**Hand-over after the visit to a network installer**

The customer fits out small offices with 10-inch racks, some as open wall frames and some as cabinets. Patch cords hang loose in front of the equipment, hide the port labels and get caught in the door. He wants a cable management panel: a covered channel, one rack unit high, that takes the cords between a patch panel and a switch and hides them. Expect 20,000 a year.

**It has to fit**
- Rails of a 10-inch rack: fixing points 236.5 mm apart across and 31.75 mm apart in height, 9.5 mm square holes with M6 cage nuts. Rails can stand 1.5 mm off to either side.
- One unit of height, 44.45 mm. Nothing may reach behind the rails' front face.
- Cabinet sides 260 mm apart in front of the rails, and at most 55 mm of depth before the door.

**It has to do**
- Hold twenty Cat 6 cords, 6 mm thick, coming from above and below. Some go on to the rear, with plugs 11.7 mm wide.
- Let a cord be added or taken out without unplugging it, with the rack running.
- Open and close by hand, without tools, in frames and in cabinets.
- Carry 50 N of cords with no more than 1 mm of sag.
- Stay closed when a full bundle pushes on the cover with 30 N.
- Have no edge that cuts a cord's jacket or a hand.

Use is indoors and dry. The colour is black, to match the racks.

**Cost and shipping**
- Works cost of 3 euros, boxed with its fixings and with tooling spread over three years.
- At most 350 g each with fixings, so that one person can lift a carton of fifty.

**Our maker** is a sheet-metal press shop. It has no brushing machine for edges, its tumbler takes only stiff pieces, and hand labour is dear.

---

**What the brief comes down to**

The channel must be open to the front for laying cords, yet closed in use. Three loads matter: 50 N of cords on the lower wall, 30 N pushing the cover forwards, and whatever force holds the cover on. Twenty 6 mm cords fill 20 x 28.3 = 566 mm².

**Getting cords in without unplugging them**

1. *Walls of fingers.* Closed walls with holes would be stiffer, but each hole would have to pass an 11.7 mm plug, and every cord would have to be unplugged. Slots open to the front let a cord in sideways. Each wall has seven slots, 10 mm wide at a pitch of 27 mm, which leave eight fingers about 17 mm wide. The two rows line up.

2. *Size of the channel.* Below the shoulders the channel is about 39.9 mm wide and 31 mm deep, or 1,240 mm². The cords fill 46% of that, which leaves room to lay them by hand.

3. *Way to the rear.* Two windows in the floor, 64 x 16 mm with round ends, pass the plugs.

**Holding the cover without fasteners**

4. *A sprung slide.* Screws would need a tool and add cost. A plain lid over straight walls would hold only by friction: at 30 N a side and a coefficient of 0.2 to 0.3 that is 12 to 18 N, less than the bundle's 30 N. So each finger gets a shallow V-shaped neck, and the cover gets two inward lips that lie in the necks. The fingers are the springs, and the cover slides on from either end.

5. *Shape of a finger.* With the cover on, the wall leans inward by 1 degree. At about 32 mm from the back it bends in by a further 28 degrees, and at the neck it turns out by 45, so the tip flares by 16 degrees. The tips then overlap the lips by 1.1 mm on each side. Both corners of each tip are cut off by 3 mm, which leads cords into the slots.

6. *Grip.* The walls are formed 0.9 degrees more open than they stand under the cover. Over 39.4 mm that is 0.62 mm a side. The coat on lip and neck adds 0.16 mm and the lip's rounded edge takes back 0.08 mm, which leaves 0.70 mm. I estimate 43 N/mm for a wall at its necks, still to be tested, so each wall presses with 30 N. The cover slides at 2 x 30 x 0.2 to 0.3 = 12 to 18 N and weighs under 1 N.

7. *The bridge between the windows.* The grip bends the floor. On its centre line, not counting the ears, 79 mm of metal is left: a 40 mm bridge and two end strips of 19.5 mm. The stress is 6 x 30 x 39.4 / (79 x 1²) = 90 MPa, against a yield of at least 140 MPa. Refitting the cover in a cabinet asks more: about 47 N at the tips gives 6 x 47 x 43.7 / (79 x 1²) = 156 MPa, above that yield. The ears' share has to be worked out before release, and the bridge widened if the floor would still take a set. One long window would leave only the end strips, with about 180 MPa from the grip alone.

**Staying inside one unit**

8. *Ridges of the cover.* From the face, the sheet turns down by 45 degrees and back by 95, which makes a ridge and a lip. The ridges are the widest point: 42.5 mm bare, about 42.7 mm coated. At the 43.7 mm of a full panel, the estimated sag under 50 N would take the lower edge about 0.2 mm over the unit line, which matters beside another deep unit. Lips 1 mm longer would bring the width to 44.2 mm, and the sag would then take it 0.5 mm over.

9. *Ears.* The floor runs on as two flat ears, 254.4 mm overall. Oblong holes of 10.5 x 6.6 mm give an M6 screw over 2 mm of play each way across the rack. The screws sit 14.75 mm from the cover's end, so a screwdriver reaches them with the cover on.

**Sheet and cost**

10. *1 mm DC01 steel for both pieces.* Sheet of 1.5 mm would bring the two pieces to about 390 g before fixings, over the limit. It would also be 3.4 times as stiff, so the same grip would need 40 to 60 N to slide.

11. *Two folded pieces, no joints.* The cost aim rules out welding, separate springs and clips. The duct has six bends and the cover four, so a press brake would make 200,000 bends a year by hand. Progressive dies pay at this volume.

**Making**

| Piece | Process | What it asks of the shape |
|---|---|---|
| Duct | Progressive die from coil: pierce and notch, press the burr flat, form necks and shoulders, then the walls | Slot bottoms 6.5 mm from the back, clear of the bend; a 2 mm wide relief where each wall's bend meets an ear; overbend for springback |
| Cover | Progressive die: pierce and notch, press the burr flat, form the lips, then the 45 degree bends | Lips tapered at the ends; the piece leaves the punch endwise |
| Both | Degrease, phosphate, black powder, 0.08 mm a face | Holes to hang by: the duct's ear holes, and two of 4.5 mm in the cover |

Both pieces are too limp for the tumbler, so the burr is flattened in the die. They are punched from the inner face: cords and necks then meet the rounded edge.

Bought parts: four M6 cage nuts, screws and cup washers, in a bag.

**Assembly**

1. Gauge the duct over its free necks (0.2 mm a side) and the cover at its mouth.
2. Coat the pieces separately.
3. Slide the cover on from one end, centre it, and box it with the bag.
4. In the rack: clip in the nuts, screw on the duct, take off the cover, lay the cords, refit the cover.

**Check against the brief**

| Target | Verdict |
|---|---|
| Rail fixing, 1.5 mm sideways | Met: over 2 mm each way |
| Height 44.45 mm | Met without load: 42.7 mm. Not shown under 50 N: the estimated sag takes the lower edge to 42.7 / 2 + 0.6 = 21.95 mm from the middle. The half unit is 22.2 mm, and the screws' play of 0.2 mm and the bend tolerances can use up the rest. The sag has to be measured and added to both; if the sum is over, the section must be made narrower |
| Nothing behind the rails' face | Met: the back is flat |
| 260 mm between sides; 55 mm depth | Met: 254.4 mm; about 48 mm |
| Twenty cords; plugs to the rear | Met: 46% fill; windows 16 mm wide |
| Cords out without unplugging | Met at the slots; missed for cords that go through a window. A slit to the duct's edge would only end against the next unit, so I ask the buyer: may these cords be unplugged at one end? |
| Opens by hand, no tools | To be tested. Between cabinet sides the cover can't slide off: one lip is peeled off forwards at about 27 N, and to refit it one row of fingers is pinched in with about 47 N |
| 50 N, 1 mm sag | To be tested: estimate 0.6 mm |
| 30 N on the cover | To be tested when central: estimate 77 N to pull it straight off. Missed at one edge, where a lip can lift at about 27 N. The tips must flare more steeply with the same overlap; the angle has to be worked out for the loosest fit and tested. Peeling a lip off will take more force, which a hand must still manage at the tightest fit |
| Safe edges | To be tested on first samples |
| Indoor use, black | Met by the powder coat |
| 350 g | Met: 300 g with fixings |
| 3 euros | Not costed; served by two pieces, no joints, thin sheet and dies. Coil, press work, paint, bag and box are still to be priced, with the dies spread over 60,000 panels |

**A lip that lifts early**

The model below still has tips at 16 degrees. The steeper flare holds up its release, because the dies fix this shape.

**Weak spots I accept**

- The cover has no end stop. Only friction keeps it centred, and tolerance spreads the sliding force to an estimated 6 to 27 N.
- A bare finger starts to yield at about 15 N on its neck: 15 x 28.4 x 6 / 17 = 150 MPa. The duct should be handled by its floor.
- Under full cord load I estimate 200 MPa very locally at the bend reliefs, above the 140 MPa at which the softest DC01 yields. Yielding in so small a spot does no harm if the duct keeps its shape. A load test before the dies are made must show whether any set stays; if it does, the reliefs must be reshaped or a steel with a guaranteed yield above 200 MPa chosen.
- There is no earth stud.

design.py (build123d, millimetres) builds the pieces and their assembly, and ends with product, the parts list, where each made piece names the folder of its shop programs. Its other words: bodies: what moves as one, the first standing still; joints: a tree, each at 0 in the pose drawn; holds_by: the pair that keeps a setting, or hand, or load; order: each copy with the way it comes from, and how far; show: about six seconds of the product at work; stands: false if it is held, hung or bolted down; mounted: what a wall, door or bench holds; comes_out: pulls right out; carries: the load of its use; yearly: how many are made in a year; spec: the ratings, loads, sizes and flows of such a product; tools: tool points with their payload; tolerances: datums, sizes and fits that matter, by piece.

FILE: design.py
"""10-inch 1U cable management panel: a steel finger duct with a slide-on cover, lying on its back."""
from math import cos, radians, sin

from build123d import *


T = 1.0                     # sheet, both pieces
BEND_R = 0.8                # inside radius at the walls' feet and on the cover
WIDTH = 254.4               # over the ears
COAT = 0.08                 # powder, on each face
HEIGHT = 42.65 - 2 * COAT   # as coated, 1 less than an EIA-310 panel of one unit, for the sag under the cords
DEPTH = 48                  # from the rails to the cover's face
LENGTH = 207                # duct and cover

# Ears and floor
EAR_W, EAR_R = 42, 2
RACK_X, RACK_Y = 236.5, 31.75   # 10-inch rack: across the rails; first to third hole of an EIA-310 unit
FIXING_L, FIXING_W = 10.5, 6.6  # oblong holes for M6
RELIEF_W, RELIEF_Y = 2, 18.9    # notch where a wall's bend meets an ear
WINDOW_L, WINDOW_W = 64, 16     # cords pass to the rear
WINDOW_PITCH = 104              # the bridge between them carries the walls' grip

# Fingers: legs are measured on the middle of the sheet, from corner to corner
SLOTS, SLOT_W, SLOT_PITCH = 7, 10, 27
SLOT_FOOT = 6.5             # from the back to the bottom of a slot
WALL, SHOULDER, TIP = 31.5, 8.5, 5
LEAN = 1                    # degrees inward, with the cover on
SPRING = 0.9                # degrees that a wall opens without the cover: it grips by 0.7 as coated
NECK_TOLERANCE = 0.2        # a side, gauged on the free walls
SHOULDER_BEND = 28
NECK_BEND = 45              # the tips flare only so far that they catch 1 behind the lips
FINGER_R = 3
TIP_CHAMFER = 3

# Cover
SKIRT_BEND, RIDGE_BEND = 45, 95
LIP = 5.5                   # the ridges are held within the panel's height
RAMP_L, RAMP_W = 4, 1.5     # the lips' ends are tapered to ride onto each finger in turn
HANG_D, HANG_PITCH = 4.5, 192


def polar(length, angle):
    return Vector(length, 0).rotate(Axis.Z, angle)


# Half the duct's section as (y, z), from the floor's corner to the tip of a finger
shoulder_way = 90 + LEAN + SHOULDER_BEND
tip_way = shoulder_way - NECK_BEND
foot = Vector(HEIGHT / 2 - T / 2, T / 2)
shoulder = foot + polar(WALL, 90 + LEAN)
neck = shoulder + polar(SHOULDER, shoulder_way)
tip = neck + polar(TIP, tip_way)
flank = neck + polar(TIP / 2, tip_way) + polar(T / 2, tip_way - 90)     # the face that catches a lip
DUCT_CORNERS, DUCT_RADII = [foot, shoulder, neck, tip], [BEND_R, FINGER_R, FINGER_R]

# Half the cover's section: the inner corner of a lip sits at the bottom of the fingers' necks
neck_centre = neck + polar((FINGER_R + T / 2) / cos(radians(NECK_BEND / 2)), tip_way + NECK_BEND / 2 - 90)
seat = neck_centre - Vector(FINGER_R, 0)
lip_way = 180 - SKIRT_BEND - RIDGE_BEND
lip = seat + polar(T / 2, lip_way - 90)
ridge = lip + polar(LIP, lip_way)
brow = ridge + polar((DEPTH - T / 2 - ridge.Y) / sin(radians(SKIRT_BEND)), 180 - SKIRT_BEND)
COVER_CORNERS, COVER_RADII = [brow, ridge, lip], [BEND_R, BEND_R]


def bent_section(corners, radii):
    """The section of a channel of sheet, from the corners and inside radii of one half."""
    points = [Vector(-c.X, c.Y) for c in reversed(corners)] + corners
    with BuildSketch() as section:
        with BuildLine():
            FilletPolyline(*points, radius=[r + T / 2 for r in radii[::-1] + radii])
        trace(line_width=T)
    return section.sketch


def make_duct():
    with BuildPart() as duct:
        # Floor and walls
        with BuildSketch(Plane.YZ):
            add(bent_section(DUCT_CORNERS, DUCT_RADII))
        extrude(amount=LENGTH / 2, both=True)
        # Cable slots through both walls
        with BuildSketch(Plane.XZ):
            with Locations((0, SLOT_FOOT + DEPTH / 2)):
                with GridLocations(SLOT_PITCH, 0, SLOTS, 1):
                    SlotOverall(DEPTH, SLOT_W, rotation=90)
        extrude(amount=HEIGHT, both=True, mode=Mode.SUBTRACT)
        # Both corners of each finger's tip
        corners = duct.edges().filter_by(lambda e: abs(e.length - T) < 0.01 and e.center().Z > neck.Y + TIP / 2)
        chamfer(corners, TIP_CHAMFER)
        # Ears
        with BuildSketch():
            RectangleRounded(WIDTH, EAR_W, EAR_R)
            Rectangle(LENGTH, EAR_W, mode=Mode.SUBTRACT)
        extrude(amount=T)
        # Rack holes, floor windows and bend reliefs
        with BuildSketch():
            with GridLocations(RACK_X, RACK_Y, 2, 2):
                SlotOverall(FIXING_L, FIXING_W)
            with GridLocations(WINDOW_PITCH, 0, 2, 1):
                SlotOverall(WINDOW_L, WINDOW_W)
            with GridLocations(LENGTH + RELIEF_W, EAR_W, 2, 2):
                SlotOverall(EAR_W - 2 * RELIEF_Y, RELIEF_W, rotation=90)
        extrude(amount=T, mode=Mode.SUBTRACT)
    return duct.part


def make_cover():
    with BuildPart() as cover:
        with BuildSketch(Plane.YZ):
            add(bent_section(COVER_CORNERS, COVER_RADII))
        extrude(amount=LENGTH / 2, both=True)
        # Lead-in at both ends of the lips
        for side in (0, -1):
            end = cover.faces().sort_by(Axis.X)[side]
            chamfer(end.edges().sort_by(Axis.Z)[:2], RAMP_W, RAMP_L, reference=end)
        # Holes in the face
        with Locations((0, 0, DEPTH)):
            with GridLocations(HANG_PITCH, 0, 2, 1):
                Hole(HANG_D / 2, T)
    return cover.part


if __name__ == "__main__":
    assembly = Compound(children=[
        Location() * make_duct(),  # Duct-1
        Location() * make_cover(),  # Cover-1
    ])

product = {
    "name": "10-inch 1U cable management panel",
    "yearly": 20000,
    "pieces": {
        "Duct": {"folder": "duct", "material": "steel DC01", "finish": "black powder paint"},
        "Cover": {"folder": "cover", "material": "steel DC01", "finish": "black powder paint"},
    },
    "bodies": {"duct": ["Duct-1"], "cover": ["Cover-1"]},
    # The sprung fingers press on the cover's lips, and their friction keeps it in place. It slides off either way.
    # Between a cabinet's sides one lip is peeled off to the front, and goes back while its row of fingers is
    # pinched in. That bends each wall 1.3 inward: not a joint here
    "joints": [{"name": "cover", "type": "slide", "on": "duct", "moves": "cover", "at": [0, 0, seat.Y],
                "axis": [1, 0, 0], "range": [-LENGTH, LENGTH], "comes_out": True, "holds_by": ["Duct-1", "Cover-1"]}],
    "order": [{"put": ["Duct-1"]}, {"put": ["Cover-1"], "from": [1, 0, 0], "travel": WIDTH}],
    "show": [{"move": {"cover": LENGTH}, "seconds": 3}, {"move": {"cover": 0}, "seconds": 3}],
    "stands": False,
    "mounted": ["Duct-1"],      # the rack holds only its ears, by four M6 screws in cage nuts
    "carries": [{"on": ["Duct-1"], "newtons": 50, "way": [0, -1, 0]}],      # cords, on the lower wall in the rack
    "tolerances": {"Duct": {"general": "ISO 2768-m", "features": [
        {"at": [SLOT_PITCH / 2, side * flank.X, flank.Y], "place": NECK_TOLERANCE} for side in (1, -1)]}},
    "spec": {
        "size": [WIDTH, HEIGHT, DEPTH],
        "grams": 300,           # 270 as coated, the rest is the bag of rack fixings
        "watts": 0,
        "loads": [{"on": "Cover-1", "newtons": 30, "way": [0, 0, 1]}],      # a full bundle pushes on the cover
        "mates": [["Duct-1", f"holes {RACK_X} x {RACK_Y}"]],                # one unit of a 10-inch rack, M6
        # Cover and cords come out first; the screws that free it are the rack's and aren't drawn
        "swap": {"pull": [0, 0, 1], "grip": "Duct-1", "tools": True},
    },
}
